Subject: Remote-presence robot for our hospital service

We run a remote consultation service and build our own field equipment. We need a hospital telepresence robot: a doctor elsewhere drives it to a bedside, sees, hears and talks. It needs no arms. We will build 15 a year.

It works among beds and people, so it must move in any direction without turning first, at 1 m/s or more. It must cross 30 mm lift-door gaps and 1:12 ramps. Limits are 750 mm wide, 1,100 mm long with anything staff hold folded out, 1.9 m high and 110 kg. Floors are mopped and surfaces wiped with disinfectant.

Put the screen's centre 1.2 to 1.5 m up and the lens at 1.4 to 1.7 m. The head should turn through 300 degrees at 60 degrees/s, and tilt 40 up and 50 down at 30 degrees/s. It must not drop when power fails, and a hand shoving the screen must not break it.

From full speed an emergency stop must take at most 0.4 m on the level and 0.6 m down a ramp. The robot must then stay put, even with a flat battery. It must stop short of stairs, and not fall over when pushed with 120 N at 1.5 m from any side. Staff must be able to wheel a dead robot away, pushing or pulling with up to 200 N.

A shift is 8 hours at an average of 115 W. Our benches are 24 V. Charging is from an ordinary IEC C13 mains cord.

It must take our stock 15 inch monitor (352 x 282 x 35 mm, 2.4 kg, VESA 100, M4) and our zoom camera (1/4-20 thread), and join the hospitals' 802.11b network. Our technicians service it on site with hand tools.

The designer's answer:

**1. What the ward asks of the machine**

I take the mass as 97.5 kg, so the weight is 956 N.
- A 1:12 ramp pulls back with 956 × 0.083 = 79 N.
- The push of 120 N at 1.5 m is a moment of 180 N m at the floor.
- A shift takes 115 × 8 = 920 Wh.

**2. Balls, because of sideways travel and lift gaps**

Two driven wheels and castors can't move sideways. Wheels with rollers round the rim can, but going sideways they stand on rollers about 20 across, which drop into a 30 gap. A 127 ball sinks only 63.5 − √(63.5² − 15²) = 1.8 mm. I use three balls, so all of them always touch the floor. Each is an aluminium core with a 10 thick urethane tyre.

**3. A narrow triangle, with skids**

The front ball stands 450 ahead of the rear pair, which are 340 apart.
- An equilateral triangle 450 deep puts the rear balls 520 apart. With the same housings and bumper it is about 820 wide, over the limit.
- One with 340 sides leaves 294 − 184 = 110 between front and rear housings, too little for a 197 battery.

The narrow triangle tips easily. Its edge is 95 from the pan axis, so 956 × 0.095 / 1.5 = 61 N would push it over. Six acetal skids, 15 above the floor, catch it after about 6 degrees. Their lever is about 240, less 30 for the lean: 956 × 0.21 / 1.5 = 134 N. The farthest skid's flat ends 164 outside the triangle, where a ramp has risen 164 / 12 = 13.7. That leaves 1.3, before the tyres squash.

**4. Driving a ball one way and leaving it free the other**

Two turning brackets press on each ball from above. Each holds a 45 spherical roller with a small spindle-shaped roller in each pole. Turning the bracket drives the ball; across that direction the rollers spin freely. The brackets run a quarter turn apart, so the spindles of both never carry the ball together.

- Load: with the centre of mass near the pan axis, the front ball carries 180 / 450 of the weight, 382 N. On two rollers that is 382 / (2 × 0.949) = 201 N each.
- Speed: 470 rpm on a 22.5 radius is 1.1 m/s.
- Force: 3 N m / 0.0225 m = 133 N, about 118 N after losses. Straight ahead, the rear balls give 2 × 118 × cos 30° = 204 N against the ramp's 79 N.
- Motor: 24 V, 150 W with a 7:1 gearhead. One 9 wide toothed belt joins it to both brackets.
- Rollers are stainless 420 at 52 HRC, because mop water reaches them. A felt strip wipes the ball first.
- The bracket's straps are 12 × 1.7 steel, thin so that they clear the ball. If one plate's strap takes a whole roller's load, each of its two arms sees 101 × 11.5 / 2 / 5.8 = 100 MPa, reversing every turn. Their radii of 1 keep the notch small.

**5. Stopping, and seeing a stair**

Spring-applied brakes of 0.35 N m close when power goes. Through 7:1, with gear losses helping, each ball holds 121 N, or 210 N straight ahead. With 30 ms to close, the robot stops in 0.03 + 97.5 × 1.1² / (2 × 210) = 0.31 m. Down the ramp 131 N is left, which gives 0.48 m.

Nine of the 26 infrared rangers look down at the floor. Driving ahead, sideways or straight back, they see an edge about 0.4 m or more before a ball reaches it. On a rear diagonal the seven ahead, behind and at the sides would show it only about 0.2 m before, and stopping takes 0.31 m. So one more looks out of each rear corner of the cover, from 320 up and dipped 30 degrees. It meets the floor 320 / tan 30° = 554 away, and every diagonal then has 0.38 m or more. The controller keeps to 1 m/s there. The bumper floats 4 mm on rubber and then meets seven posts.

**6. Frame and covers**

An 8 mm base plate carries balls and batteries. Four posts carry an 8 mm deck, and two folded uprights form the column. With 120 N at 1.5 m, a foot bolt of an upright pulls about 1,030 N on a 15 lever. That is 129 MPa in the 4 mm foot, against about 190 MPa yield.

Two 12 V, 50 Ah gel batteries give 1,200 Wh and lie low, between the balls. The base cover is one piece that slides up the bare column.

**7. Turning the head on a hollow sleeve**

The head's leads must pass the pan axis. A slip ring would have to carry video, so I use 340 degrees of travel, stop pins and a sleeve with a 34 bore. A hanging loop in the column takes the twist. Two 40 × 52 bearings, 43 apart, see 120 × 365 / 43 = 1,020 N at the lower one and 1,140 N at the upper, against 3,400 N rated. A 60 rpm motor through a 4:1 belt gives 90 degrees/s.

**8. A tilt that holds, and yields to a hand**

The monitor alone asks 2.4 × 9.81 × 0.12 = 2.8 N m. A worm of one start with 50 wheel teeth gives 8 N m and 300 / 50 = 6 rpm, or 36 degrees/s. Its 4.1 degree lead holds the head without a brake.

That would also let a shove strip the teeth, so the wheel drives through a slip clutch: 2 × 0.15 × 3,200 N × 0.0125 m = 12 N m. It slips at about 75 N on the screen's lower edge. Gears and stops lie inside the neck, away from fingers.

**9. A handle for the dead robot**

PUSH on the power switch frees the brakes. With a flat battery there is nothing to free them with, and the robot stays braked. The handle has four settings, from 4 to 45 degrees back. 200 N on its bar is 123 N m. On the 12 index pin, at radius 85, that is 1,450 N, or 13 MPa. If the left leg takes it all, the 32 × 1.5 tube sees 96 MPa at its socket.

**10. Power and leads**

The stop button cuts the drives' contactor and the brakes' supply, and at DRIVE only a reset button rearms them. Power units hang under the deck; computer and controller board stand in the column. Leads to the cover hang in loops that let it rise 240.

**Making fifteen a year**
- Covers, trays and plates: laser cut and folded or rolled. No press tool pays.
- Housings, neck, arms and blocks: turned or milled 6061.
- Steel rollers: turned, hardened and ground.
- Tyres: cast round their cores in a simple two-part mould, 45 a year.
- Sensor brackets: printed PA12, because their seats point many ways.
- Bought: motors, belts, pulleys, bearings, worm wheel, clutch springs, batteries, amplifiers, computer and sensors.

**Putting it together**
1. Bolt skids, stops and ball housings to the base plate. Fit brackets, motors and belts, then the balls and their rings from below.
2. Add battery walls, posts, shoulder plate, rangers, batteries and bumper.
3. Bolt on the deck with its wired tray, then the uprights and control tray.
4. Lower the cover and fit the skirts.
5. Fit the top plate, the neck with its preset clutch, and the pan drive.
6. Mount the monitor and camera, thread their leads, then close the column and add the handle.

For service, the blade fuses and the isolator lie behind a rear hatch; the main fuse is on the battery box, behind the right skirt. A battery slides out sideways once bumper, skirt and door are off.

**Check against the brief**
- Any direction, 1 m/s: met, 1.1 m/s, and 1 m/s on a diagonal.
- Gap: met, the ball sinks 1.8 mm. Ramp: the drive has force enough, but clearance is to be tested; only 1.3 mm is left under the worst skid, and squashed or worn tyres take from it, so the skids have to rise by as much.
- Width: met, 639 of 750, but to be worked out again with the skids and bumper farther out; about 680 when the lowered head points an antenna sideways.
- Length: met, 993 of 1,100 with the handle fully back.
- Height: met, about 1,715 of 1,900 with the antennas at their highest.
- Mass: met, 97.5 of 110 kg, before the brake lever, pan clutch, wider bumper and any larger batteries.
- Screen and lens height: met, 1.38 (1.2 to 1.5) and 1.55 m (1.4 to 1.7) with the head level.
- Head: met, 340 degrees at 90 degrees/s (300 at 60); 45 up and 60 down at 36 degrees/s (40 and 50 at 30).
- Head holds without power, and yields to a hand: to be tested with worn-in grease; if it creeps, the tilt motor needs a brake. A sideways shove is missed, as the pan has no clutch: 75 N on the screen's side edge is 75 × 0.176 = 13 N m, or 3.3 N m on a gearhead rated for 1.5. Its wheel has to get a slip clutch.
- 8 hours: met on new batteries, 920 of 1,200 Wh, or of about 1,050 when drawn in 8 hours; aged ones to be tested. At 80%, their usual end of life, 840 Wh miss it, so they have to be changed sooner or be larger.
- Stopping and holding: 0.31 and 0.48 m worked out, if nothing slips; to be tested on dry and wet floors, because a stop from straight ahead takes weight off the two rear balls that do the braking. With the centre of mass about 0.3 m up they keep 574 − 210 × 0.3 / 0.45 = 434 N, and need a friction of 242 / 434 = 0.56. A wet floor is unlikely to give it: softer tyres, or a top speed cut to the 1 m/s asked for, must be worked out. At rest, 210 N holds against a ramp's 79.
- Stairs: to be tested in every direction, as the spots leave gaps between them and a ranger takes 40 ms or more to answer. On a diagonal an edge shows 0.38 m ahead and 1 m/s takes 0.26 m to stop, which leaves 0.12 m, or 120 ms, for that answer. Ahead, sideways and straight back it is 0.4 m against 0.31 m, which leaves 0.09 m, or 80 ms at 1.1 m/s.
- Push of 120 N: 134 N worked out from an estimated centre of mass; to be tested. That is for a slow push. A sudden one is missed: it reaches the skids with (180 − 956 × 0.095) × 0.1 = 9 J, and the 956 × 0.21 − 180 = 21 N m left there would need 25 degrees to stop it, where about 4 tip it over. The skids have to stand farther out, and 1 higher for every 12 outward, or they scrape on a ramp; the bumper has to widen with them, or they strike feet first. How far is to be worked out from the weighed centre of mass, within the 750 of width. The model that follows still lacks this, the brake lever and the pan clutch, and no robot may go to a ward without all three.
- Wheeling by hand: missed with a flat battery, which can't release the brakes. Instead of PUSH, one lever at the handle has to pull hand releases on all three brakes, and spring back when let go, or a ramp's 79 N rolls the freed robot away. Uphill, 200 N leaves 121 for the drag of the gears, still to be measured. Strength at 200 N: to be tested, above all the aluminium seat of the 10 pin that ties the left socket to the index sector. It stands 23 from the pivot and takes 123 / 0.023 = 5,350 N.
- Cleaning: to be tested. The felt wipes but doesn't seal, and acrylic windows may craze under alcohol, so they need a hard coat. The brackets' bare C45 steel would rust beside the rollers, and has to be plated or stainless.
- Monitor, camera, mains cord and network: met, by a VESA 100 plate with M4 screws, a 1/4-20 screw, a C14 inlet and an 802.11b bridge.
- Service with hand tools: met with hexagon keys, spanners and screwdrivers, but changing a battery is slow. I accept that to keep the weight low. The balls come out from below, so a stand to raise the robot has to be added.
- Strap life in the roller brackets: to be tested.

design.py (build123d, millimetres) builds the pieces and their assembly, and ends with product, the parts list, where each made piece names the folder of its shop programs. Its other words: bodies: what moves as one, the first standing still; joins: how the copies of a body hold; joints: a tree, each at 0 in the pose drawn; stops: copies that meet at the end of a range; couples: gears, screws, belts and cables; rolls: how it runs on the floor; cables: drawn only; order: each copy with the way it comes from, and how far; show: about six seconds of the product at work; along: threaded on before the wire is fixed; yearly: how many are made in a year; spec: the ratings, loads, sizes and flows of such a product; drives: what moves each axis; tools: tool points with their payload; tolerances: datums, sizes and fits that matter, by piece. Part 1 of 5:

FILE: design.py
"""Hospital telepresence robot on three drive balls. It faces -y; the pan axis stands at x = y = 0."""

import math
from collections import defaultdict
from contextlib import contextmanager

from build123d import *


# Threads and fits
PITCH = {3: 0.5, 4: 0.7, 5: 0.8, 6: 1, 8: 1.25}
CLEAR = {3: 3.4, 4: 4.5, 5: 5.5, 6: 6.6, 8: 9}
CLINCH_HOLE = {4: 5.4, 5: 6.4}
BEARINGS = {"698": (8, 19, 6), "6801": (12, 21, 5), "6900": (10, 22, 6), "6901": (12, 24, 6), "6808": (40, 52, 7)}
SLIP = 0.03  # off a shaft that slides into a reamed hole
PRESS = 0.012  # between a bearing ring and the seat that it is pressed into
GRIP = 0.02  # under size in a hole that a dowel is pressed into
LEAD = 0.5  # lead-in chamfers
SKIN = 2  # sheet of the covers

# Ball drives: each has its pulleys toward its own -y
BALL_D, CORE_D, CHAPLET_D, CHAPLET_SEAT, TYRE_PLUG_L = 127, 107, 4, 8, 10
BALL_Z = BALL_D / 2
BALLS = [(0, -270, 0), (170, 180, 120), (-170, 180, -120)]  # x, y, turn
ROLLER_D, ROLLER_X, SQUEEZE = 45, 27, 0.2
ROLLER_Z = BALL_Z + math.sqrt(((BALL_D + ROLLER_D) / 2 - SQUEEZE) ** 2 - ROLLER_X**2)
ROLLER_PHASE = 24  # the brackets lean toward each other: a quarter turn apart at the ball
ROLLER_RECESS, ROLLER_WEB, ROLLER_EDGE = 24, 1, 0.8  # every edge that meets the tyre has this radius
TOP_SPEED = 1100  # mm/s; the controller keeps to it in every direction, and to 1000 on a diagonal
AUX_Z, AUX_L, AUX_PIN, AUX_ROOM = 15.5, 15, 3, 0.4  # the pin lies a diameter under its lugs' top
AUX_R = ROLLER_D / 2 - AUX_Z
AUX_POCKET, AUX_FLOOR = (AUX_L + 0.9, 2 * (AUX_R + AUX_ROOM)), AUX_Z - AUX_R - AUX_ROOM  # its length takes both thrust washers
NEEDLE_D, NEEDLE_W, THRUST_T = 6.5, 6, 0.3  # HK0306, and the washers at a roller's ends
BLOCK_L, BLOCK_W, BLOCK_T, BLOCK_Y = 38, 16, 10, 28.5
BRACKET_DOWEL, BRACKET_DOWEL_X, BRACKET_AXLE = 2.5, 5.25, 5
BRACKET_AXLE_L, BRACKET_SEAT, BRACKET_PILOT = 14, 7.3, 4.7  # the axle is an m6 dowel; the steps at the ends of its H7 seats keep it off the auxiliary rollers
STRAP_TOP, PAD_TOP, PAD_Y, LUG_TOP, LUG_X = 20.7, 24, 23, 18.6, 10  # all at least 1.1 clear of the ball
STRAP_ROOT = 1  # the radius where a strap meets its boss, lugs and pad: it bends to and fro with every turn
DRUM_D, DRUM_BORE, FLANGE_D = 140, 126, 184
FLANGE_Z, FLANGE_T, CEILING_Z, STEP_Z, DRUM_TOP = 82, 11, 118, 124, 162
DRUM_FLAT, POCKET = 50, (112, 72)
FORK_L, FORK_GAP, FORK_IN, FORK_OUT, FORK_BRIDGE = 48, 28, 66, 88, 6
GUIDE_D, GUIDE_PIN = 22, 6
GUIDE_R = (BALL_D + GUIDE_D) / 2 + 0.1
FORK_SCREWS, FORK_DOWELS, FORK_DOWEL = [(x, -83) for x in (-19, 19)], [(x, -83) for x in (-9, 9)], 4
RING_D, RING_TIP, RING_H, RING_PILOT, RING_SCREW_R, RING_SEAT = 180, 124, 20, 130, 78, 6
WIPER_R, WIPER_W, WIPER_T, WIPER_Z = 56.7, 6, 5, 32  # felt, in a groove of the ring; the ball presses its upper edge in by 1
MOTOR_PLATE_W, MOTOR_PLATE_T, MOTOR_PLATE_TAPS = 100, 10, 36
MOTOR_PLATE_SCREWS = [(x, z) for x in (-43, 43) for z in (131, 156)]
BELT_W, PULLEY_HUB, PULLEY_FACE, PULLEY_FLANGE = 9, 8, 11, 1.5
DRIVE_PITCH, DRIVE_TEETH, DRIVE_BELT_TEETH = 5, 24, 60  # HTD 5M
MOTOR_Z = ROLLER_Z + math.sqrt(((DRIVE_BELT_TEETH - DRIVE_TEETH) * DRIVE_PITCH / 2 - ROLLER_X) ** 2 - ROLLER_X**2)
PULLEY_Y = DRUM_FLAT + MOTOR_PLATE_T + 1
SHAFT_END = PULLEY_Y + 21
DRIVE_MOTOR_PCD, DRIVE_MOTOR_BOSS, DRIVE_MOTOR_L = 44, 32, 178
BRUSH_AT, BRAKE_AT, ENCODER_AT = (35, 0, -124), (35, 10, -146), (37, -10, -168)  # where a drive motor's leads leave it

# Frame, batteries and bumper
BASE_Z, BASE_T = 42, 8
FLOOR_Z = BASE_Z + BASE_T
SKIDS, SKID_D, SKID_GAP, SKID_RAMP, SKID_TAP = [(200, -168), (275, 45), (195, 290)], 36, 15, 5, 20  # the right three; the gap clears the foot and the crest of a 1:12 ramp at any heading
BASE_CORNERS = [(0, -315, 100), (138, -92, 86), (175, 196, 105), (-175, 196, 105), (-138, -92, 86)]
LOBE_R, LOBE_ROOT, LOBE_BLEND = 20, (45, 32), 12  # the base plate's lobes over the skids; their root's distance and radius
POST_D, POSTS = 25, [(68, -146), (55, 178), (-55, 178), (-68, -146)]
DECK_Z, DECK_T = 470, 8  # top of the cover, and the plate under it
DECK_UNDER = DECK_Z - SKIN - DECK_T
DECK_OPENING = (0, -15, 110, 140)  # x, y, width, length
BATTERY, BATTERY_X, BOX_Y, BATTERY_POSTS = (170, 197, 165), 92, -22, (150, 144.5)  # lying on its side; its posts' pitch and height
BOX_PLAY, BOX_FOOT_X, BOX_FOOT_W = (5, 4), 120, 60  # beside and above a battery, whose case may be 2 over size
PAD, PAD_SQUEEZE, BATTERY_SPACER = (150, 40, 10), 3, (80, 120)  # each door's sponge pad presses its battery on the spacer between the two
BOX_L, BOX_TOP = BATTERY[1] + BOX_PLAY[0] + 2 * SKIN, FLOOR_Z + BATTERY[2] + BOX_PLAY[1] + SKIN
DOOR_X = BATTERY_X + BATTERY[0] / 2 + PAD[2] - PAD_SQUEEZE
DOOR_T, DOOR_Z, DOOR_EAR_Z, DOOR_SCREW_Z, BOX_SCREW_OUT = 3, (54, 180), (110, 170), (122, 158), 13
FUSE_AT = (120, FLOOR_Z + BATTERY_POSTS[1])  # x and z on the box's front wall
BUMPER_MOUNTS = [(120, -210, -32), (230, 92, 8), (0, 256, 90), (-230, 92, 172), (-120, -210, 212)]  # x, y, way to the hoop
MOUNT_H, MOUNT_STUD, HOOP_T, HOOP_IN, HOOP_OUT, RUBBER_OUT = 15, 18, 6, 6, 31, 44
STRAP_L, STRAP_W, STRAP_T, STRAP_STUDS = 56, 20, 5, 22
BUMPER_TRAVEL, BUMPER_STOP_D, BUMPER_STOP_H, SIDE_STOPS, REAR_STOP_X = 4, 20, 28, (-28.5, -2), 60  # the side stops by their angle on the hoop's arc
HOOP_Z = FLOOR_Z + MOUNT_H + STRAP_T
BUMPER_NOSE_Y, BUMPER_NOSE_R, BUMPER_SENSOR_AT, BUMPER_SENSOR_HOLES = -390, 58, 17, 22

# Skirts and the faceted cover
SKIRT_Z, LEDGE_Z, LEDGE_T, SEAM_T, RAIL_T = 83, 234, 4, 4, 3
NOSE_Y, NOSE_FLAT, NOSE_R, SIDE_R, CORNER_R, LINK = -387, 25, 20, 800, 100, 3
SKIRT_SCREW_Z, SEAM_X, SEAM_SCREW_Z = 222, 20, (196, 145, 94)
TAB_W, TAB_SCREW, TAB_FIRST, TAB_STEP, REAR_TAB_X = 40, 14, 42.4, 12.8, 120
COVER_FOOT = [(60, -355), (269, 203), (229, 272)]  # corners of the right half, on the ledge
COVER_FRONT_Y, COVER_CORNER_Y, COVER_REAR_Y = -179, 104, 195  # on the deck
NOSE_PLATE, WINDOW_T, TAPE_W, TAPE_T, TAPE_GAP = (104, 291), 3, 12, 0.8, 70
NOSE_SCREWS = [(x, v) for x in (-33, 33) for v in (16, 280)]
NOSE_RANGER_V, NOSE_VENTS = 29, (5, 8, 16.5, 13.3, 193)  # columns, rows, their pitches, middle
NOSE_TIERS, NOSE_SEAT_R, NOSE_TIER_STEP = [(272, (-40, 0, 40)), (302, (-20, 20))], 68, 40  # level rangers: height, and turn from ahead
FLOOR_RANGER, NOSE_WALL, NOSE_FOOT_T, NOSE_BRACKET_Z = (-250, 338, 30), 5, 15, 252  # y, z and dip; their bracket
WINDOW = [(34, 18), (98, 107), (546, 107), (586, 18)]  # along the side from the nose, and above the ledge
WINDOW_SCREWS, TAPPING_PILOT = [(first + 180 * k, v) for first in (107, 160) for k in range(3) for v in (24, 101)], 2.3
RANGER_H, RANGER_PITCH, RANGER_HOLES, RANGER_LEAD, SIDE_RANGERS, REAR_RANGERS = 62, 60, 37, 26, 7, 4
RANGER_DEPTH, FLOOR_RANGER_DEPTH = 13.5, 21.6
DROP_RANGER, HOLDER_FOOT_T, HOLDER_BACK_T, HOLDER_CHEEK = (6, 88, 40), 3, 9, 8  # at both ends of each rail: behind its face, height and dip
CORNER_AT, CORNER_RANGER, CORNER_FOOT = 28, (54, 86, 30), (58, 25)  # at each rear corner: along its facet from the front end; behind the facet's foot, height and dip; the holder's screws, pitch and y
CORNER_WINDOW, CORNER_OPENING, CORNER_EYE, CORNER_SCREWS = (64, 44), (40, 30), 72, 52  # sizes, middle up the facet, and the screws' pitch
RAIL_SETBACK, SIDE_RAIL_AT, REAR_RAIL_Y, RAIL_SCREW_IN = 20, 322, 228, 17
COLUMN_OPENING, COVER_SCREWS = (0, -14, 264, 152), [(-100, -120), (100, -120)]  # under the column's shells
STOP_AT, SWITCH_AT, INLET_V = (62, 420), (22, 400), 165  # along their facet, and height; up the rear facet
INLET_WELL, INLET_PINS = 17, [(-7, -2, 12), (7, -2, 12), (0, 2, 15)]  # IEC 60320 C14: x, y and length; the earth pin makes first
RESET_AT, HATCH_AT, HATCH, HATCH_LAP, HATCH_SCREWS = (-130, 195), (104, 178), (100, 90), (17, 7), (116, 70)  # on the rear facet

# Column
COLUMN_W, COLUMN_TOP, TOP_T = 266, 1145, 6
COLUMN_FRONT, COLUMN_REAR = (-149, -80), (72, 88)  # y at the foot and at the top
SPINE_W, SPINE_T, SPINE_SHOWS = 90, 4, 24
SPINE_X = COLUMN_W / 2 - SKIN
SPINE_BOLTS = [(112, y) for y in (-30, 30)]
SHELL_SCREW_Y, SHELL_SCREW_Z, TRAY_SCREW_Z = 32, (510, 805, 1100), (560, 725, 890)
PANEL_W, PANEL_V = 238, (385, 657)  # v runs up the column's front from the deck
PANEL_SCREWS = [(x, v) for x in (-100, 100) for v in (397, 638)]
GRILLE_V, GRILLE_RINGS, GRILLE_STEP, GRILLE_HOLE = 478, (1, 6, 12, 16, 20, 28), 9.3, 5
SPEAKER_PITCH, VOLUME_AT = 88, (-86, 429)

# Handle
PIVOT_Y, PIVOT_Z, HANDLE_X, HANDLE_LEAN = 107, 506, 178, 16
HANDLE_SETTINGS = (4, HANDLE_LEAN, 30, 45)  # back from upright; at the first, 46 is left for the fingers between bar and column
TUBE_D, TUBE_WALL, TUBE_R, TUBE_FROM, TUBE_TOP = 32, 1.5, 55, 40, 617
SOCKET_D, SOCKET_BELOW, SOCKET_ABOVE, SOCKET_SCREW_Z = 48, 28, 117, 90
SOCKET_FACES = [(-1, 18, 30), (1, 21, 25)]  # side, distance from the axis and diameter of the inner and outer spot face
PIVOT_BLOCK, PIVOT_BLOCK_X, PIVOT_BLOCK_Y, PIVOT_SCREW_Y = (20, 74, 68), 136, 7, (-22, 36)
AXLE_D, AXLE_TAP, FRICTION_D, FRICTION_T = 16, 18, 29, 2
AXLE_COLLAR, AXLE_FLATS, KEYED_T = 21, 13, 3
STOP_R, STOP_PIN, STOP_PIN_SEAT = 23, 10, 24
INDEX_R, INDEX_ANGLE, INDEX_BOSS, SECTOR_T = 85, 50, 17, 6  # the index pin, on the left behind the column
PLUNGER_D, PLUNGER_PITCH, PLUNGER_THREAD, PLUNGER_PIN, PLUNGER_TRAVEL = 20, 1.5, 33, 12, 12

# Trays and what they carry
TRAY_T, HANGER_L = 4, 150
POWER_Z = DECK_UNDER - HANGER_L
HANGERS = [(62, -108), (128, 44), (-128, 44), (-62, -108)]
FAN_Y, FAN_RISE, FAN_PITCH = -128, 50, 71.5
POWER_SLOT = (0, 57, 170, 18)
EARTH_AT = (-95, 165)  # x and v of the stud inside the rear facet
TRAY_EARTH_AT, EDGING = (92, 82), (1.2, 4)  # the edging strip's wall and lip
CONTROL_Y, CONTROL_Z = -18, (520, 930)
CLIP_AT, CLIP_T, LOOM_D, LEAD_CLIP_D = (90, 910), 1.2, 14, 4  # the head's loom is held here, behind the tray
LOOP_Y, LOOP_Z = 62, 635  # and hangs in a loop, so that a metre of it takes the pan's twist
NOSE_CLIP_AT, NOSE_CLIP_D, NOSE_LOOP = (-28, -105), 7, (-48, -208, -178, 130)  # the nose rangers' leads: held under the power tray; their loop's x, two y and bottom
BOARD, BOARD_T, BOARD_Z, STANDOFF_L = (190, 130), 1.6, 610, 10
BOARD_HOLES = [(side * x, y) for side in (-1, 1) for x, y in ((90, -60), (90, 14), (90, 60), (44, -40), (44, 40))]
PLUGS = {"supply": (-74, -55), "brakes": (-59, -54), "drives": (-42, -54), "encoder 1": (-24, -54), "encoder 2": (-8, -54), "encoder 3": (8, -54), "bumper": (30, -54),
         "rear rangers": (58, -54), "nose rangers": (84, -39), "right rangers": (-84, -10), "left rangers": (84, -10), "stop": (-84, 36),
         "pan": (-52, 54), "head": (-24, 54), "tilt": (0, 54), "charger": (30, 54), "serial": (60, 54)}
COMPUTER, COMPUTER_Z = 170, 640
COMPUTER_HOLES = [(x - COMPUTER / 2, COMPUTER / 2 - y) for x, y in ((6.35, 10.16), (163.83, 33.02), (6.35, 165.1), (163.83, 165.1))]  # Mini-ITX holes C, F, H and J
EAR_T = 3
MODULES = {  # length, width and height of the case; its two ears stand out at the ends
    "Drive amplifier": (108, 26, 76), "Charger": (150, 84, 55), "Converter 12 V": (68, 44, 24), "Converter 5 V": (68, 44, 24),
    "Contactor": (42, 40, 50), "Fuse holder": (48, 20, 22), "Fuse block": (80, 28, 26), "Terminal block": (48, 20, 22), "Head amplifier": (80, 52, 22),
    "Isolator": (48, 20, 50), "Battery guard": (48, 20, 22), "Shunt regulator": (72, 28, 40), "Hard disk": (104, 74, 14), "Audio amplifier": (56, 40, 18), "Radio": (110, 72, 24),
    "Distribution block": (72, 20, 22)}
FUSE_WAYS = ("battery feed", "charger", "logic", "stop", "head", "shunt", "drive 3", "drive 2", "drive 1", "switched feed")  # a feed at each end; the first serves three fuses, the last five
FUSE_PITCH, FUSE_TERMINAL_Y, FUSE_Y = 8, -8, 6
ON_POWER_TRAY = [("Drive amplifier", 0, -22, 90), ("Drive amplifier", 42, -22, 90), ("Drive amplifier", -42, -22, 90), ("Charger", 0, 113, 0),
                 ("Converter 12 V", 122, 110, 90), ("Contactor", 96, -2, 90), ("Battery guard", 72, -62, 90), ("Shunt regulator", -78, -10, 90), ("Terminal block", -108, -2, 90),
                 ("Fuse block", -130, 106, 90), ("Isolator", -100, 110, 90)]  # the last two lie behind the hatch
ON_CONTROL_FRONT = [("Hard disk", -48, 790, 0), ("Audio amplifier", 70, 790, 0), ("Radio", 0, 880, 0), ("Distribution block", 0, 536, 0)]
ON_CONTROL_REAR = [("Head amplifier", 60, 750, 0), ("Head amplifier", -60, 750, 0), ("Converter 5 V", -60, 830, 0)]

PAN_POSE, PAN_RANGE = -3, 170
COLLAR_D, COLLAR_T, COLLAR_RECESS, COLLAR_PILOT, COLLAR_PCD, COLLAR_HUB = 146, 8, 110, 118, 128, 62
COLLAR_FLOOR, COLLAR_BOTTOM = 1139, 1089
SLEEVE_BORE, SLEEVE_FLANGE, SLEEVE_SHOULDER, SLEEVE_END, SLEEVE_THREAD = 34, 102, 43, 1053, 1063.5  # a DE-15 plug without its hood passes the bore
NECK_Z, SLEEVE_FLANGE_T, PAN_STOP_R = 1156, 6, 46
SLEEVE_D = BEARINGS["6808"][0] - 0.01  # the top of a g6
DOG_D, DOG_L, DOG_SLOT = 3.5, 2.5, (5.5, 3.6)
PAN_PITCH, PAN_TEETH, PAN_BELT_TEETH, PAN_MOTOR_X = 3, (80, 20), 111, 86.7  # HTD 3M
PAN_PLATE_T, PAN_STANDOFF, STUD_FOOT, PAN_SPACER = 4, 75, 0.8, 2
PAN_PLATE_Z = COLUMN_TOP - TOP_T - STUD_FOOT - PAN_STANDOFF
PAN_PULLEY_Z = COLLAR_BOTTOM - PAN_SPACER - PULLEY_HUB - PULLEY_FACE - 2 * PULLEY_FLANGE
PAN_BELT_Z = PAN_PULLEY_Z + PULLEY_HUB + PULLEY_FLANGE + PULLEY_FACE / 2
PAN_STANDOFFS = [(x, y) for x in (62, 92) for y in (-36, 36)]
PAN_SLACKEN, PAN_TAKE_UP = 4, 2  # the motor's plate slides so far toward the wheel, and away from it
HEAD_MOTOR_PCD, HEAD_MOTOR_BOSS, HEAD_MOTOR_L = 28, 22, 100

# Neck and head: y and z from the tilt axis
TILT_Z, TILT_RANGE = 1395, (-45, 60)
NECK_HALF, CHEEK_T, CHEEK_LIP, NECK_WALL, NECK_FILLET, NECK_WINDOW = 32, 4, 2, 3, 5.5, 21
NECK_SLOT, NECK_SLIT = 13, 8  # the head's leads leave by a slot that passes a bare DE-15 plug; its edging leaves a slit
NECK_FOOT = NECK_Z - TILT_Z
NECK_BACK, NECK_NOSE, NECK_THROAT = (28, -133, 118), (-22, 3, 46), (45, -170, 46)  # the throat lets the screen look 60 degrees down
NECK_SCREWS = [(-40, -216), (-56, 22.5), (56, -10.5), (139, -142), (95, -152)]
NECK_DOWELS = [(-44, -230), (106, -54)]
NECK_FOOT_SCREWS = [(x, y) for x in (-22, 22) for y in (-27, 27)]
NECK_LEAD_AT, NECK_CLIP_AT, TILT_HOME_AT, HOME_GAP = (96, -207), (122, -95), (47, -32), 1
GEAR_M, WHEEL_TEETH, WHEEL_W, WORM_D, WORM_L, BACKLASH = 1, 50, 10, 14, 24, 0.1
LEAD_ANGLE = math.degrees(math.asin(GEAR_M / WORM_D))
WHEEL_D = GEAR_M * WHEEL_TEETH / math.cos(math.radians(LEAD_ANGLE))
WORM_OFFSET, WORM_SLOPE = (WHEEL_D + WORM_D) / 2, 36
WORM_LUG, WORM_SEAT, CARRIER_FACE, CARRIER_X = (19, 27), 21, 61, (-18, 18, 28)
WORM_FLAT = (WORM_LUG[1] + 5.3, 4.5)  # middle and width
CARRIER_SCREWS = [(0, -10), (0, 42), (-10, 42)]  # across and along the worm
PIN_SHOULDER, PIN_END, PIN_COLLAR, ARM_X, ARM_T = 22, 44.5, 20, 35, 10
# The worm wheel slips at 12 N m: two greased linings, friction 0.15 on radius 12.5, under 3.2 kN from two disc springs
CLUTCH_BORE, CLUTCH_D, CLUTCH_FLAT, LINING_T, PRESSURE_T, CLUTCH_THREAD = 16, 34, 6.5, 1.5, 4, (15, 1)
DISC_SPRING, DISC_FREE, DISC_FITTED = (16.3, 31.5, 1.75), 2.45, 2.03  # DIN 2093 A: bore, outside and thickness; heights
LOCK_NUTS = {"KM2": (15, 21, 25, 5, 4, 2), "KM8": (40, 54, 58, 9, 6, 2.5)}  # thread, face, outside, height; width and depth of the slots
LUG_T, LUG_R, LUG_ANGLE, TILT_STOP_R, TILT_STOP_ANGLE = 13, 26, 20, 25, 32  # the stop sector's lug and half its angle; its pins, so far beyond the range
WEIGHT_T, WEIGHT_SCREWS = 20, [(58, 2), (57, -22)]
MONITOR, MONITOR_Y, MONITOR_Z, MONITOR_DEPTH, SCREEN = (352, 282, 22), -135, -18, 35, (304, 228)
VESA, MONITOR_PLATE_T, ARM_SCREW_Z = 100, 4, (4, -28, -58)
ARM_FOOT_Y = MONITOR_Y + MONITOR_DEPTH + MONITOR_PLATE_T
CAMERA_BAR_AT, CAMERA_DIP, CAMERA_BAR_T = (-134, 126), 15, 4
ANTENNA_AT, ANTENNA_SPLAY, CAMERA_SCREW_V, CAMERA_BAR_SCREWS = (66, 32), 36, 22, [(-18, 62), (18, 62)]
CAMERA, CAMERA_FRONT, CAMERA_FOOT, MICROPHONE_V, MICROPHONE_RISE = (57, 110, 54), -36, 10, 44, 16
CASE_SEAM, CASE_PANEL, CAMERA_SADDLE = 0.8, 0.6, (56, 48)  # the groove between a case's halves, and the depth of its panels; the camera's foot

X, Y, Z = Vector(1, 0, 0), Vector(0, 1, 0), Vector(0, 0, 1)
UP, DOWN = (Align.CENTER, Align.CENTER, Align.MIN), (Align.CENTER, Align.CENTER, Align.MAX)
CUT = Mode.SUBTRACT


# ---------------------------------------------------------------- sketches and features

def polar(r, angle, about=(0, 0)):
    return about[0] + r * math.cos(math.radians(angle)), about[1] + r * math.sin(math.radians(angle))


def circle_of(count, r, first=0):
    return [polar(r, first + k * 360 / count) for k in range(count)]


def corners(width, length, about=(0, 0)):
    return [(about[0] + i * width / 2, about[1] + j * length / 2) for i, j in ((-1, -1), (1, -1), (1, 1), (-1, 1))]


def row(count, pitch):
    return [(k - (count - 1) / 2) * pitch for k in range(count)]


def pair(pitch, y=0):
    return [(x, y) for x in row(2, pitch)]


def on(origin, z=Z, x=None):
    """The plane through origin that faces z."""
    return Plane(origin=origin, z_dir=z, x_dir=x if x is not None else (X if abs(Vector(z).X) < 1e-6 else Z.cross(Vector(z))))


def level(z, way=1):
    return on((0, 0, z), Z * way)


def outline(points, plane=Plane.XY):
    """A face. A point with a third number is reached on an arc of that radius, which turns left if positive."""
    edges = []
    for a, b in zip(points[-1:] + points[:-1], points):
        p, q = Vector(*a[:2]), Vector(*b[:2])
        if (q - p).length < 1e-6:
            continue
        if len(b) > 2 and b[2]:
            rise = abs(b[2]) - math.sqrt(max(b[2] ** 2 - (q - p).length ** 2 / 4, 0))
            edges.append(Edge.make_three_point_arc(p, (p + q) / 2 + (q - p).normalized().cross(Z) * math.copysign(rise, b[2]), q))
        else:
            edges.append(Edge.make_line(p, q))
    face = Face(Wire(edges))
    return (face if face.normal_at().Z > 0 else -face).moved(plane.location)


def rounded(points, radius=0):
    """Points for outline(): a polygon whose corners are rounded by their third number, or by radius."""
    out = []
    for a, b, c in zip(points[-1:] + points[:-1], points, points[1:] + points[:1]):
        r, p = b[2] if len(b) > 2 else radius, Vector(*b[:2])
        u, v = (p - Vector(*a[:2])).normalized(), (Vector(*c[:2]) - p).normalized()
        back = r * math.tan(math.radians(u.get_angle(v)) / 2)
        out += [tuple(p - u * back)[:2], (*tuple(p + v * back)[:2], math.copysign(r, u.cross(v).Z))]
    return out


def tangents(circles):
    """The direction of the outward normal on each straight of a band laid anticlockwise round circles (x, y, r); r < 0 is a hollow."""
    return [math.degrees(math.atan2(b[1] - a[1], b[0] - a[0]) - math.acos((a[2] - b[2]) / math.dist(a[:2], b[:2]))) for a, b in zip(circles, circles[1:] + circles[:1])]


def band(circles):
    """Points for outline(): that band."""
    ways, out = tangents(circles), []
    for c, come, go in zip(circles, ways[-1:] + ways[:-1], ways):
        sweep = (go - come) % 360 if c[2] > 0 else (go - come) % -360
        out += [polar(c[2], come, c), *[(*polar(c[2], come + sweep * f, c), c[2]) for f in ((0.5, 1) if abs(sweep) > 170 else (1,))]]
    return out


def both_sides(half):
    return half + [(-p[0], *p[1:]) for p in half[::-1]]


def plate(points, thickness, plane=Plane.XY, mode=Mode.ADD):
    extrude(outline(points, plane), amount=thickness, dir=plane.z_dir, mode=mode)


def opening(x, y, width, length, radius, depth, plane=Plane.XY):
    plate(rounded(corners(width, length, (x, y)), radius), depth, plane, CUT)


def turned(profile, plane=Plane.XY, mode=Mode.ADD):
    """Revolves a profile of (r, z) about the plane's normal."""
    revolve(outline(profile, on(plane.origin, -plane.y_dir, plane.x_dir)), Axis(plane.origin, plane.z_dir), mode=mode)


def rods(plane, spots, d, length, mode=Mode.ADD):
    with Locations(*[plane.location * Pos(*s[:2]) for s in spots]):
        Cylinder(d / 2, abs(length), align=UP if length > 0 else DOWN, mode=mode)


def holes(plane, spots, d, depth):
    """Holes that go into the plane, against its normal."""
    rods(plane, spots, d, -depth, CUT)


def tapped(plane, spots, d, depth):
    """Blind threads, with the tap drill's run-on."""
    holes(plane, spots, d, depth)
    holes(plane, spots, d - PITCH[d], depth + 2 * PITCH[d])


def reamed(plane, spots, d, depth):
    """Blind dowel holes, with the pilot drill's run-on."""
    holes(plane, spots, d, depth)
    holes(plane, spots, round(d, 1) - (0.1 if d < 3.5 else 0.2), depth + 0.6)


def sunk(plane, spots, d, depth):
    """Holes for countersunk screws to ISO 10642."""
    holes(plane, spots, CLEAR[d], depth)
    with Locations(*[plane.location * Pos(*s) for s in spots]):
        Cone(CLEAR[d] / 2, 1.12 * d, 1.12 * d - CLEAR[d] / 2, align=DOWN, mode=CUT)


def seat_of(size):
    """A bearing's seat and width."""
    return BEARINGS[size][1] - PRESS, BEARINGS[size][2]


def lead_in(plane, spots, d):
    with Locations(*[plane.location * Pos(*s) for s in spots]):
        Cone(d / 2, d / 2 + LEAD, LEAD, align=DOWN, mode=CUT)


def bend(sheet, at, toward, length, angle, t, r):
    """Bends the edge of a sheet that lies from its plane up to t: down by a positive angle, up by a negative one.
    at is the middle of the edge and toward points off the sheet. Gives the flange's plane, with y running away from the bend."""
    edge = Plane(sheet.location * Pos(*at) * Rot(0, 0, toward - 90))
    axis = Axis(edge.from_local_coords((0, 0, -r if angle > 0 else t + r)), edge.x_dir * (-1 if angle > 0 else 1))
    revolve(outline(corners(length, t, (0, t / 2)), on(edge.origin, -edge.y_dir, edge.x_dir)), axis, abs(angle))
    spin = lambda v: v.rotate(Axis((0, 0, 0), axis.direction), abs(angle))
    return Plane(axis.position + spin(edge.origin - axis.position), spin(edge.x_dir), spin(edge.z_dir))


def flange(sheet, at, toward, length, angle, t, r, reach, corner=3):
    """A bend with a plain flange beyond it."""
    plane = bend(sheet, at, toward, length, angle, t, r)
    plate(rounded([(-length / 2, 0, 0), (length / 2, 0, 0), (length / 2, reach), (-length / 2, reach)], corner), t, plane)
    return plane


def seen(plane, points):
    """Where points in space lie on a plane."""
    return [tuple(plane.to_local_coords(Vector(p)))[:2] for p in points]


def meet(a, b, c):
    """The corner of three planes."""
    n = a.z_dir, b.z_dir, c.z_dir
    terms = [n[(k + 1) % 3].cross(n[(k + 2) % 3]) * p.origin.dot(p.z_dir) for k, p in enumerate((a, b, c))]
    return (terms[0] + terms[1] + terms[2]) / n[0].dot(n[1].cross(n[2]))


# ---------------------------------------------------------------- skirts, cover and bumper

def plan(out, nose_y=NOSE_Y, flat=NOSE_FLAT, nose_r=NOSE_R, link=LINK):
    """The right half of the base's plan from nose to tail, out beyond the skirt, as points for outline()."""
    p, heading, points = (0, nose_y - out), 0, [(0, nose_y - out)]
    for straight, r, turn in ((flat, nose_r, 45), (link, SIDE_R, 45), (LINK, CORNER_R, 90)):
        p = polar(straight, heading, p)
        centre, heading = polar(r + out, heading + 90, p), heading + turn
        points += [p, (*polar(r + out, heading - 90, centre), r + out)]
        p = points[-1][:2]
    return points + [(0, p[1])]


def back_along(points):
    """The same line, walked the other way."""
    return [points[-1][:2]] + [(*a[:2], -b[2] if len(b) > 2 else 0) for a, b in zip(points[-2::-1], points[:0:-1])]


def whole(half):
    return half + [(-p[0], p[1], -p[2]) for p in back_along(half)[1:]]


def bumper_plan(out):
    return plan(out, BUMPER_NOSE_Y, 0, BUMPER_NOSE_R, 0)


REAR_Y = plan(0)[-1][1]
SIDE_CENTRE = plan(0)[4][0] - SIDE_R, plan(0)[4][1]
SIDE_TABS = [-TAB_FIRST + k * TAB_STEP for k in range(4)]


def skirt_screws(side):
    """Planes on a skirt's outside, one for each screw into the shoulder plate."""
    spread = math.degrees(TAB_SCREW / SIDE_R)
    spots = [(polar(SIDE_R, a + d, SIDE_CENTRE), polar(1, a + d)) for a in SIDE_TABS for d in (-spread, spread)]
    spots += [((SEAM_X, NOSE_Y), (0, -1))] + [((x, REAR_Y), (0, 1)) for x in (SEAM_X, REAR_TAB_X - TAB_SCREW, REAR_TAB_X + TAB_SCREW)]
    return [on((side * p[0], p[1], SKIRT_SCREW_Z), (side * n[0], n[1], 0)) for p, n in spots]


def seam_screws():
    return [on((-SEAM_X, y, z), Y * way) for y, way in ((NOSE_Y, -1), (REAR_Y, 1)) for z in SEAM_SCREW_Z]


def skirt(side):
    with BuildPart() as part:
        plate(plan(0) + back_along(plan(-SKIN)), LEDGE_Z - SKIRT_Z, level(SKIRT_Z))
        with Locations((0, 0, SKIRT_Z)):
            Box(0.4, 1000, 400, mode=CUT)  # the seam
        if side < 0:
            mirror(about=Plane.YZ, mode=Mode.REPLACE)
        for spot in skirt_screws(side) + (seam_screws() if side < 0 else []):
            holes(spot.offset(1), [(0, 0)], CLEAR[4], SKIN + 2)
    return part.part


def make_right_skirt():
    return skirt(1)


def make_left_skirt():
    return skirt(-1)


def make_seam_strip():
    """Spot welded behind the right skirt's end; the left skirt is screwed to it"""
    with BuildPart() as part:
        plate(rounded(corners(2 * NOSE_FLAT, SEAM_SCREW_Z[0] - SEAM_SCREW_Z[2] + 20), 3), SEAM_T)
        holes(level(SEAM_T), [(-SEAM_X, z - SEAM_SCREW_Z[1]) for z in SEAM_SCREW_Z], 4, SEAM_T)
    return part.part


def facets():
    """The cover's outer faces, anticlockwise from the nose; each starts at its foot, with x along it and y up it."""
    foot = [Vector(x, y, LEDGE_Z) for x, y in both_sides(COVER_FOOT)]
    side = (foot[1] - foot[0]).normalized()
    corner = foot[0] + side * ((COVER_CORNER_Y - foot[0].Y) / side.Y) + Z * (DECK_Z - LEDGE_Z)
    tops = [Vector(0, COVER_FRONT_Y, DECK_Z), corner, corner, Vector(0, COVER_REAR_Y, DECK_Z), *[Vector(-corner.X, corner.Y, corner.Z)] * 2]
    return [Plane(a, b - a, (b - a).cross(top - a)) for a, b, top in zip(foot[-1:] + foot[:-1], foot, tops)]


FACETS = facets()
NOSE_FACE = FACETS[0].shift_origin((0, COVER_FOOT[0][1], LEDGE_Z))
REAR_FACE = FACETS[3].shift_origin((0, COVER_FOOT[2][1], LEDGE_Z))
SIDE_L = math.dist(*COVER_FOOT[:2])
SIDE_FACES = [Plane(FACETS[1].location * Pos(SIDE_RAIL_AT, 0)), Plane(FACETS[5].location * Pos(SIDE_L - SIDE_RAIL_AT, 0))]
REAR_WINDOW_V = RANGER_H / REAR_FACE.y_dir.Z
CORNER_FACES = [Plane(FACETS[k].location * Pos(at, 0)) for k, at in ((2, CORNER_AT), (4, math.dist(*COVER_FOOT[1:]) - CORNER_AT))]
CORNER_FEET = [on(f.origin, Z, f.x_dir) for f in CORNER_FACES]  # on the shoulder plate, with y running inward


def on_facet(face, along, z):
    """A plane on a facet at a height, so far along from where the facet's first edge crosses that height."""
    start = meet(face, FACETS[FACETS.index(face) - 1], level(z))
    return Plane(start + face.x_dir * along, face.x_dir, face.z_dir)


STOP_FACE, SWITCH_FACE, INLET_FACE = on_facet(FACETS[2], *STOP_AT), on_facet(FACETS[2], *SWITCH_AT), Plane(REAR_FACE.location * Pos(0, INLET_V))
RESET_FACE, HATCH_FACE = Plane(REAR_FACE.location * Pos(*RESET_AT)), Plane(REAR_FACE.location * Pos(*HATCH_AT))
SIDE_WINDOW_SCREWS = [(s - SIDE_RAIL_AT, v) for s, v in WINDOW_SCREWS]
WINDOW_FASTENINGS = [(face, [(way * s, v) for s, v in SIDE_WINDOW_SCREWS]) for face, way in zip(SIDE_FACES, (1, -1))]
COLUMN_BOLTS = both_sides(SPINE_BOLTS)
BLOCK_SCREWS = both_sides([(PIVOT_BLOCK_X, PIVOT_Y + y) for y in PIVOT_SCREW_Y])


def make_upper_cover():
    """One blank: the deck and six facets. It slides up the bare column to open the base."""
    top, inner = level(DECK_Z - SKIN), [f.offset(-SKIN) for f in FACETS]
    angles = [f.z_dir.get_angle(Z) for f in FACETS]
    heads = [math.degrees(math.atan2(f.z_dir.Y, f.z_dir.X)) for f in FACETS]
    starts = [on(meet(f, inner[k - 1], top) - Vector(*polar(SKIN * math.tan(math.radians(a / 2)), h)), (*polar(1, h), 0)) for k, (f, a, h) in enumerate(zip(inner, angles, heads))]
    deck = [meet(starts[k - 1], starts[k], top) for k in range(6)]
    with BuildPart() as part:
        plate(seen(top, deck), SKIN, top)
        for k, face in enumerate(inner):
            a, b = deck[k], deck[(k + 1) % 6]
            wall = bend(top, seen(top, [(a + b) / 2])[0], heads[k], (b - a).length - 4, angles[k], SKIN, SKIN)
            ends = on(wall.origin, wall.y_dir), level(LEDGE_Z + 0.5)
            before, after = inner[k - 1].offset(-0.2), inner[(k + 1) % 6].offset(-0.2)
            plate(seen(wall, [meet(face, edge, end) for edge, end in ((before, ends[0]), (after, ends[0]), (after, ends[1]), (before, ends[1]))]), SKIN, wall)
        opening(*COLUMN_OPENING, 3, SKIN, top)
        holes(level(DECK_Z), COVER_SCREWS, CLEAR[4] + 0.5, SKIN)
        holes(level(DECK_Z), BLOCK_SCREWS, CLEAR[6] + 1, SKIN)
        for face, screws in WINDOW_FASTENINGS:
            opening(0, RANGER_H, SIDE_RANGERS * RANGER_PITCH, 30, 6, SKIN, face.offset(-SKIN))
            holes(face, screws, TAPPING_PILOT, SKIN)
        for face in CORNER_FACES:
            opening(0, CORNER_EYE, *CORNER_OPENING, 6, SKIN, face.offset(-SKIN))
            holes(face, pair(CORNER_SCREWS, CORNER_EYE), TAPPING_PILOT, SKIN)
        opening(0, REAR_WINDOW_V, REAR_RANGERS * RANGER_PITCH, 30, 6, SKIN, REAR_FACE.offset(-SKIN))
        opening(0, NOSE_VENTS[4], 80, 116, 6, SKIN, NOSE_FACE.offset(-SKIN))
        opening(0, NOSE_RANGER_V + 39, 52, 100, 4, SKIN, NOSE_FACE.offset(-SKIN))
        holes(NOSE_FACE, NOSE_SCREWS, CLINCH_HOLE[5], SKIN)
        holes(STOP_FACE, [(0, 0)], 22.3, SKIN)
        holes(SWITCH_FACE, [(0, 0)], 6.2, SKIN)
        opening(0, 0, 27.5, 20, 2, SKIN, INLET_FACE.offset(-SKIN))  # IEC 60320 C14
        holes(INLET_FACE, [(-20, 0), (20, 0)], CLEAR[3], SKIN)
        holes(RESET_FACE, [(0, 0)], 16.2, SKIN)
        holes(REAR_FACE, [EARTH_AT], 5, SKIN)
        opening(0, 0, *HATCH, 8, SKIN, HATCH_FACE.offset(-SKIN))
        holes(HATCH_FACE, corners(*HATCH_SCREWS), CLINCH_HOLE[4], SKIN)
    return part.part


def make_service_hatch():
    """Over the blade fuses and the isolator"""
    with BuildPart() as part:
        plate(rounded(corners(*[size + 2 * lap for size, lap in zip(HATCH, HATCH_LAP)]), 6), SKIN)
        holes(level(SKIN), corners(*HATCH_SCREWS), CLEAR[4] + 0.5, SKIN)
    return part.part


def make_side_window():
    with BuildPart() as part:
        plate(rounded([(s - SIDE_RAIL_AT, v) for s, v in WINDOW], 2), WINDOW_T, level(-WINDOW_T / 2))
        holes(level(WINDOW_T / 2), SIDE_WINDOW_SCREWS, CLEAR[3] + 0.4, WINDOW_T)
    return part.part


def make_rear_window():
    """Covers the rear rangers"""
    with BuildPart() as part:
        plate(rounded(corners(REAR_RANGERS * RANGER_PITCH + 60, 88), 4), WINDOW_T)
    return part.part


def make_corner_window():
    """Covers the ranger in a rear corner"""
    with BuildPart() as part:
        plate(rounded(corners(*CORNER_WINDOW), 4), WINDOW_T)
        holes(level(WINDOW_T), pair(CORNER_SCREWS), CLEAR[3] + 0.4, WINDOW_T)
    return part.part


def make_nose_plate():
    """Black to the eye and clear to infrared, like the windows: six rangers look through it."""
    columns, rows, across, up, middle = NOSE_VENTS
    with BuildPart() as part:
        plate(rounded(corners(*NOSE_PLATE, (0, 2.5 + NOSE_PLATE[1] / 2)), 6), WINDOW_T)
        holes(level(WINDOW_T), NOSE_SCREWS, CLEAR[5] + 0.5, WINDOW_T)
        holes(level(WINDOW_T), [(x, NOSE_RANGER_V) for x in row(2, RANGER_HOLES)], CLEAR[3], WINDOW_T)
        holes(level(WINDOW_T), [(x, middle + v) for x in row(columns, across) for v in row(rows, up)], 5.5, WINDOW_T)
    return part.part


def nose_eye(z):
    """Where a tier's beams cross, on the nose."""
    return meet(NOSE_FACE, Plane.YZ, level(z))


def ahead(turn, dip=0):
    return Vector(*polar(math.cos(math.radians(dip)), turn - 90), -math.sin(math.radians(dip)))


FLOOR_SEAT = on((0, *FLOOR_RANGER[:2]), ahead(0, FLOOR_RANGER[2]), -X)  # its plug points up
NOSE_SEATS = [on(nose_eye(z) - ahead(turn) * NOSE_SEAT_R, ahead(turn)) for z, turns in NOSE_TIERS for turn in turns] + [FLOOR_SEAT]


def make_nose_bracket():
    """Hangs on the nose plate's two small screws. It aims five rangers level across the path, and a long-range one at the floor, which it meets at 650 of its 1500, 0.4 m ahead of the bumper"""
    half, low, rib = NOSE_TIER_STEP / 2, NOSE_BRACKET_Z, 9
    foot, back = NOSE_FACE.offset(-NOSE_FOOT_T), nose_eye(NOSE_TIERS[1][0]).Y + NOSE_SEAT_R + 8
    side = lambda x: on((x, 0, 0), X, Y)
    with BuildPart() as part:
        plate(rounded(corners(RANGER_HOLES + 10, 14, (0, NOSE_RANGER_V)), 3), NOSE_FOOT_T, foot)
        root = foot.from_local_coords((0, NOSE_RANGER_V, NOSE_FOOT_T / 2))
        for x in row(2, 20):  # the middle ranger's lead passes between the two ribs
            plate(corners(back - root.Y, rib, ((back + root.Y) / 2, low + rib / 2)), 6, side(x - 3))
        for (z, turns), top in zip(NOSE_TIERS, (NOSE_TIERS[0][0] + 8, FLOOR_RANGER[1])):
            fan = lambda r: [polar(r / math.cos(math.radians(half)), 90 + turn, (0, nose_eye(z).Y)) for turn in (turns[0] - half, *(t + half for t in turns))]
            plate(fan(NOSE_SEAT_R) + fan(NOSE_SEAT_R + NOSE_WALL)[::-1], top - low, level(low))
        head, heel = seen(side(0), [FLOOR_SEAT.from_local_coords((0, v, 0)) for v in (-7, 7)])
        plate([head, heel, (back, heel[1]), (back, head[1])], RANGER_HOLES + 10, side(-RANGER_HOLES / 2 - 5))
        holes(NOSE_FACE, pair(RANGER_HOLES, NOSE_RANGER_V), CLEAR[3], NOSE_FOOT_T)
        for seat in NOSE_SEATS:
            holes(seat, pair(RANGER_HOLES), TAPPING_PILOT, 10)
    return part.part


def make_bumper_hoop():
    """Off its five straps, it lifts over the covers."""
    with BuildPart() as part:
        plate(whole(bumper_plan(HOOP_OUT)), HOOP_T)
        plate(whole(bumper_plan(HOOP_IN)), HOOP_T, mode=CUT)
    return part.part


def make_bumper_strap():
    """From a rubber mount to two studs under the hoop"""
    head, end = STRAP_STUDS / 2 + 7, STRAP_L + 7
    half = [(-9, STRAP_W / 2, 8), (STRAP_L - 16, STRAP_W / 2, 6), (STRAP_L - 7, head, 6), (end, head, 6)]
    with BuildPart() as part:
        plate(rounded(half + [(x, -y, r) for x, y, r in half[::-1]]), STRAP_T)
        holes(level(STRAP_T), [(0, 0)], CLEAR[6], STRAP_T)
        holes(level(STRAP_T), [(STRAP_L, y) for y in row(2, STRAP_STUDS)], 6.8, STRAP_T)
    return part.part


def bumper_stops():
    """Places for the posts that the hoop's inner edge meets at the end of its travel."""
    out = HOOP_IN - BUMPER_TRAVEL - BUMPER_STOP_D / 2
    nose, *_, (x, y, r), _, _, rear = bumper_plan(out)
    return [nose] + both_sides([polar(r, angle, (x - r, y)) for angle in SIDE_STOPS] + [(REAR_STOP_X, rear[1])])


def make_bumper_stop():
    """Takes a hard knock off the rubber mounts and into the base plate"""
    with BuildPart() as part:
        Cylinder(BUMPER_STOP_D / 2, BUMPER_STOP_H, align=UP)
        holes(level(BUMPER_STOP_H), [(0, 0)], 8, BUMPER_STOP_H)
    return part.part


def make_bumper_rubber():
    half, tip = HOOP_T / 2, RUBBER_OUT - HOOP_OUT
    lip = [(0, 0), (0, half), (-6, half), (-6, 6), (-1, 8, -5), (1.5, 7.2), (4.5, 8.5), (tip, 0, -8.5)]
    section = lip + [(p[0], -p[1], -p[2]) for p in back_along(lip)[1:-1]]
    path = outline(whole(bumper_plan(HOOP_OUT))).outer_wire()
    with BuildPart() as part:
        sweep(outline(section, on((*bumper_plan(HOOP_OUT)[-1], 0), X, Y)), path)
    return part.part


# ---------------------------------------------------------------- column

def leaning(ys, way):
    """The outer face of the column's front (way -1) or rear (1), from the middle of its foot."""
    return on((0, ys[0], DECK_Z), Vector(0, COLUMN_TOP - DECK_Z, ys[0] - ys[1]) * way, X * -way)


FRONT_FACE, BACK_FACE = leaning(COLUMN_FRONT, -1), leaning(COLUMN_REAR, 1)


def column_shell(face, way):
    """A U of sheet whose legs end beside the spine's strip."""
    inner, half = face.offset(-SKIN), COLUMN_W / 2 - 2 * SKIN
    low, high = 0.5, (COLUMN_TOP - DECK_Z - 0.2) / face.y_dir.Z
    plate([(-half, low), (half, low), (half, high), (-half, high)], SKIN, inner)
    for side in (-1, 1):
        leg = bend(inner, (side * half, (low + high) / 2), 90 - side * 90, high - low, 90, SKIN, SKIN)
        foot, head = seen(leg, [(0, way * SPINE_SHOWS / 2, z) for z in (DECK_Z + 0.3, COLUMN_TOP)])
        end = math.copysign((high - low) / 2, head[0])
        plate([(-end, 0), (end, 0), head, foot], SKIN, leg)
        holes(leg.offset(SKIN), seen(leg, [(0, way * SHELL_SCREW_Y, z) for z in SHELL_SCREW_Z]), CLEAR[4] + 0.5, SKIN)


def make_front_shell():
    with BuildPart() as part:
        column_shell(FRONT_FACE, -1)
        opening(0, (PANEL_V[0] + PANEL_V[1]) / 2 - 3, 200, 214, 8, SKIN, FRONT_FACE.offset(-SKIN))
        holes(FRONT_FACE, PANEL_SCREWS, CLINCH_HOLE[4], SKIN)
    return part.part


def make_rear_shell():
    """The service panel, with its vents; with the head turned to the rear it lifts over the handle's blocks"""
    with BuildPart() as part:
        column_shell(BACK_FACE, 1)
        with BuildSketch(BACK_FACE) as vents:
            with Locations(*[(x, middle + v) for x in row(3, 66) for middle in (110, 520) for v in row(5, 12)]):
                SlotOverall(56, 5)
        extrude(vents.sketch, amount=-SKIN, mode=CUT)
    return part.part


def make_speaker_panel():
    with BuildPart() as part:
        plate(rounded(corners(PANEL_W, PANEL_V[1] - PANEL_V[0], (0, sum(PANEL_V) / 2)), 2), SKIN)
        holes(level(SKIN), PANEL_SCREWS + corners(SPEAKER_PITCH, SPEAKER_PITCH, (0, GRILLE_V)), CLEAR[4], SKIN)
        holes(level(SKIN), [(x, GRILLE_V + y) for k, count in enumerate(GRILLE_RINGS) for x, y in circle_of(count, k * GRILLE_STEP, 90)], GRILLE_HOLE, SKIN)
        holes(level(SKIN), [VOLUME_AT], 7.3, SKIN)
    return part.part

def make_spine():
    """One of the column's two uprights, the right one; a strip of it shows between the shells."""
    r, foot, top = 5, DECK_Z - SKIN, COLUMN_TOP - TOP_T
    web, half = on((SPINE_X - SPINE_T, 0, (foot + top) / 2), X, Y), (top - foot) / 2 - r - SPINE_T
    with BuildPart() as part:
        plate(corners(SPINE_W, 2 * half), SPINE_T, web)
        for way in (-1, 1):
            flange(web, (0, way * half), way * 90, SPINE_W, 90, SPINE_T, r, 22, 5)
        holes(level(foot + SPINE_T), SPINE_BOLTS, CLEAR[8], SPINE_T)
        holes(level(top), SPINE_BOLTS, 7, SPINE_T)
        holes(web.offset(SPINE_T), seen(web, [(0, y, z) for y in (-SHELL_SCREW_Y, SHELL_SCREW_Y) for z in SHELL_SCREW_Z]), 4, SPINE_T)
        sunk(web.offset(SPINE_T), seen(web, [(0, 0, z) for z in TRAY_SCREW_Z]), 4, SPINE_T)
    return part.part


def make_top_plate():
    front, rear = COLUMN_FRONT[1] + SKIN + 0.3, COLUMN_REAR[1] - SKIN - 0.5
    with BuildPart() as part:
        plate(rounded(corners(2 * SPINE_X - 0.6, rear - front, (0, (front + rear) / 2)), 3), TOP_T)
        holes(level(TOP_T), [(0, 0)], COLLAR_PILOT + 0.4, TOP_T)
        holes(level(TOP_T), circle_of(6, COLLAR_PCD / 2), 4, TOP_T)
    return part.part


# ---------------------------------------------------------------- handle: z runs up its legs from the pivot

def make_handle():
    with BuildPart() as part:
        with BuildLine(Plane.XZ) as path:
            FilletPolyline(*both_sides([(HANDLE_X, TUBE_FROM), (HANDLE_X, TUBE_TOP)]), radius=TUBE_R)
        with BuildSketch(on((HANDLE_X, 0, TUBE_FROM))):
            Circle(TUBE_D / 2)
            Circle(TUBE_D / 2 - TUBE_WALL, mode=CUT)
        sweep(path=path.wire())
    return part.part


def socket_profile():
    r, bore = SOCKET_D / 2, TUBE_D / 2 + 0.25
    return [(0, -SOCKET_BELOW), (r - 4, -SOCKET_BELOW), (r, 4 - SOCKET_BELOW), (r, SOCKET_ABOVE - 1), (r - 1, SOCKET_ABOVE),
            (bore + 1, SOCKET_ABOVE), (bore, SOCKET_ABOVE - 1), (bore, TUBE_FROM), (0, TUBE_FROM)]


def socket_body():
    turned(socket_profile())
    for way, face, d in SOCKET_FACES:
        holes(on(X * way * SOCKET_D / 2, X * way), [(0, 0)], d, SOCKET_D / 2 - face)
    holes(on(X * SOCKET_D / 2, X), [(0, 0)], AXLE_D, SOCKET_D)
    holes(on((-SOCKET_D / 2, 0, SOCKET_SCREW_Z), -X), [(0, 0)], 8, SOCKET_D / 2)


def make_handle_socket():
    """The right one."""
    with BuildPart() as part:
        socket_body()
    return part.part


def make_index_socket():
    """The left one; its pin turns the index sector"""
    with BuildPart() as part:
        socket_body()
        reamed(on((-SOCKET_D / 2, 0, STOP_R), -X), [(0, 0)], STOP_PIN - GRIP, STOP_PIN_SEAT)
    return part.part


BLOCK_FACE, BLOCK_FOOT = on((-PIVOT_BLOCK[0] / 2, 0, 0), X, Y), DECK_Z - PIVOT_Z
INDEX_AT = polar(INDEX_R, 90 - INDEX_ANGLE)


def block_body(points):
    """About the pivot."""
    t, _, height = PIVOT_BLOCK
    plate(points, t, BLOCK_FACE)
    holes(BLOCK_FACE.offset(t), [(0, 0)], AXLE_D, t)
    holes(level(BLOCK_FOOT + height), [(0, y) for y in PIVOT_SCREW_Y], CLEAR[6], height)
    holes(level(BLOCK_FOOT + height), [(0, y) for y in PIVOT_SCREW_Y], 11, 18)


def make_pivot_block():
    """The right one."""
    _, length, height = PIVOT_BLOCK
    with BuildPart() as part:
        block_body(corners(length, height, (PIVOT_BLOCK_Y, BLOCK_FOOT + height / 2)))
    return part.part


def make_index_block():
    """The left one: the socket's pin runs in its slot, and its arm carries the index plunger"""
    t, length, height = PIVOT_BLOCK
    front, top, play = PIVOT_BLOCK_Y - length / 2, BLOCK_FOOT + height, math.degrees(0.5 / STOP_R)
    (near, _), (far, _), (_, crown), _ = corners(2 * INDEX_BOSS, 2 * INDEX_BOSS, INDEX_AT)
    with BuildPart() as part:
        block_body(rounded([(front, BLOCK_FOOT, 0), (near + 6, BLOCK_FOOT, 0), (far, top, 20), (far, crown), (near, crown), (near, top, 6.2), (front, top, 0)], 12))
        with BuildSketch(BLOCK_FACE) as slot:
            SlotArc(Edge.make_circle(STOP_R, start_angle=90 - HANDLE_SETTINGS[-1] + play, end_angle=90 - HANDLE_SETTINGS[0] - play), STOP_PIN + 1)
        extrude(slot.sketch, amount=t, mode=CUT)
        holes(BLOCK_FACE.offset(t), [INDEX_AT], PLUNGER_D, t)
    return part.part


def make_index_sector():
    """Rides on the left axle's collar with y up the handle's leg; a hole for each setting"""
    spots = [polar(INDEX_R, 90 - INDEX_ANGLE + lean) for lean in HANDLE_SETTINGS]
    with BuildPart() as part:
        plate(band([(0, 0, 19), *[(*spot, 14) for spot in spots]]), SECTOR_T)
        holes(level(SECTOR_T), [(0, 0)], AXLE_COLLAR, SECTOR_T)
        holes(level(SECTOR_T), [(0, STOP_R)], STOP_PIN - GRIP, SECTOR_T)
        holes(level(SECTOR_T), spots, PLUNGER_PIN + 0.1, SECTOR_T)
    return part.part


AXLE_X = PIVOT_BLOCK_X + PIVOT_BLOCK[0] / 2
AXLE_FLANGE, AXLE_END = HANDLE_X - SOCKET_FACES[0][1] - FRICTION_T - AXLE_X, HANDLE_X + SOCKET_FACES[1][1] + KEYED_T - AXLE_X - 1
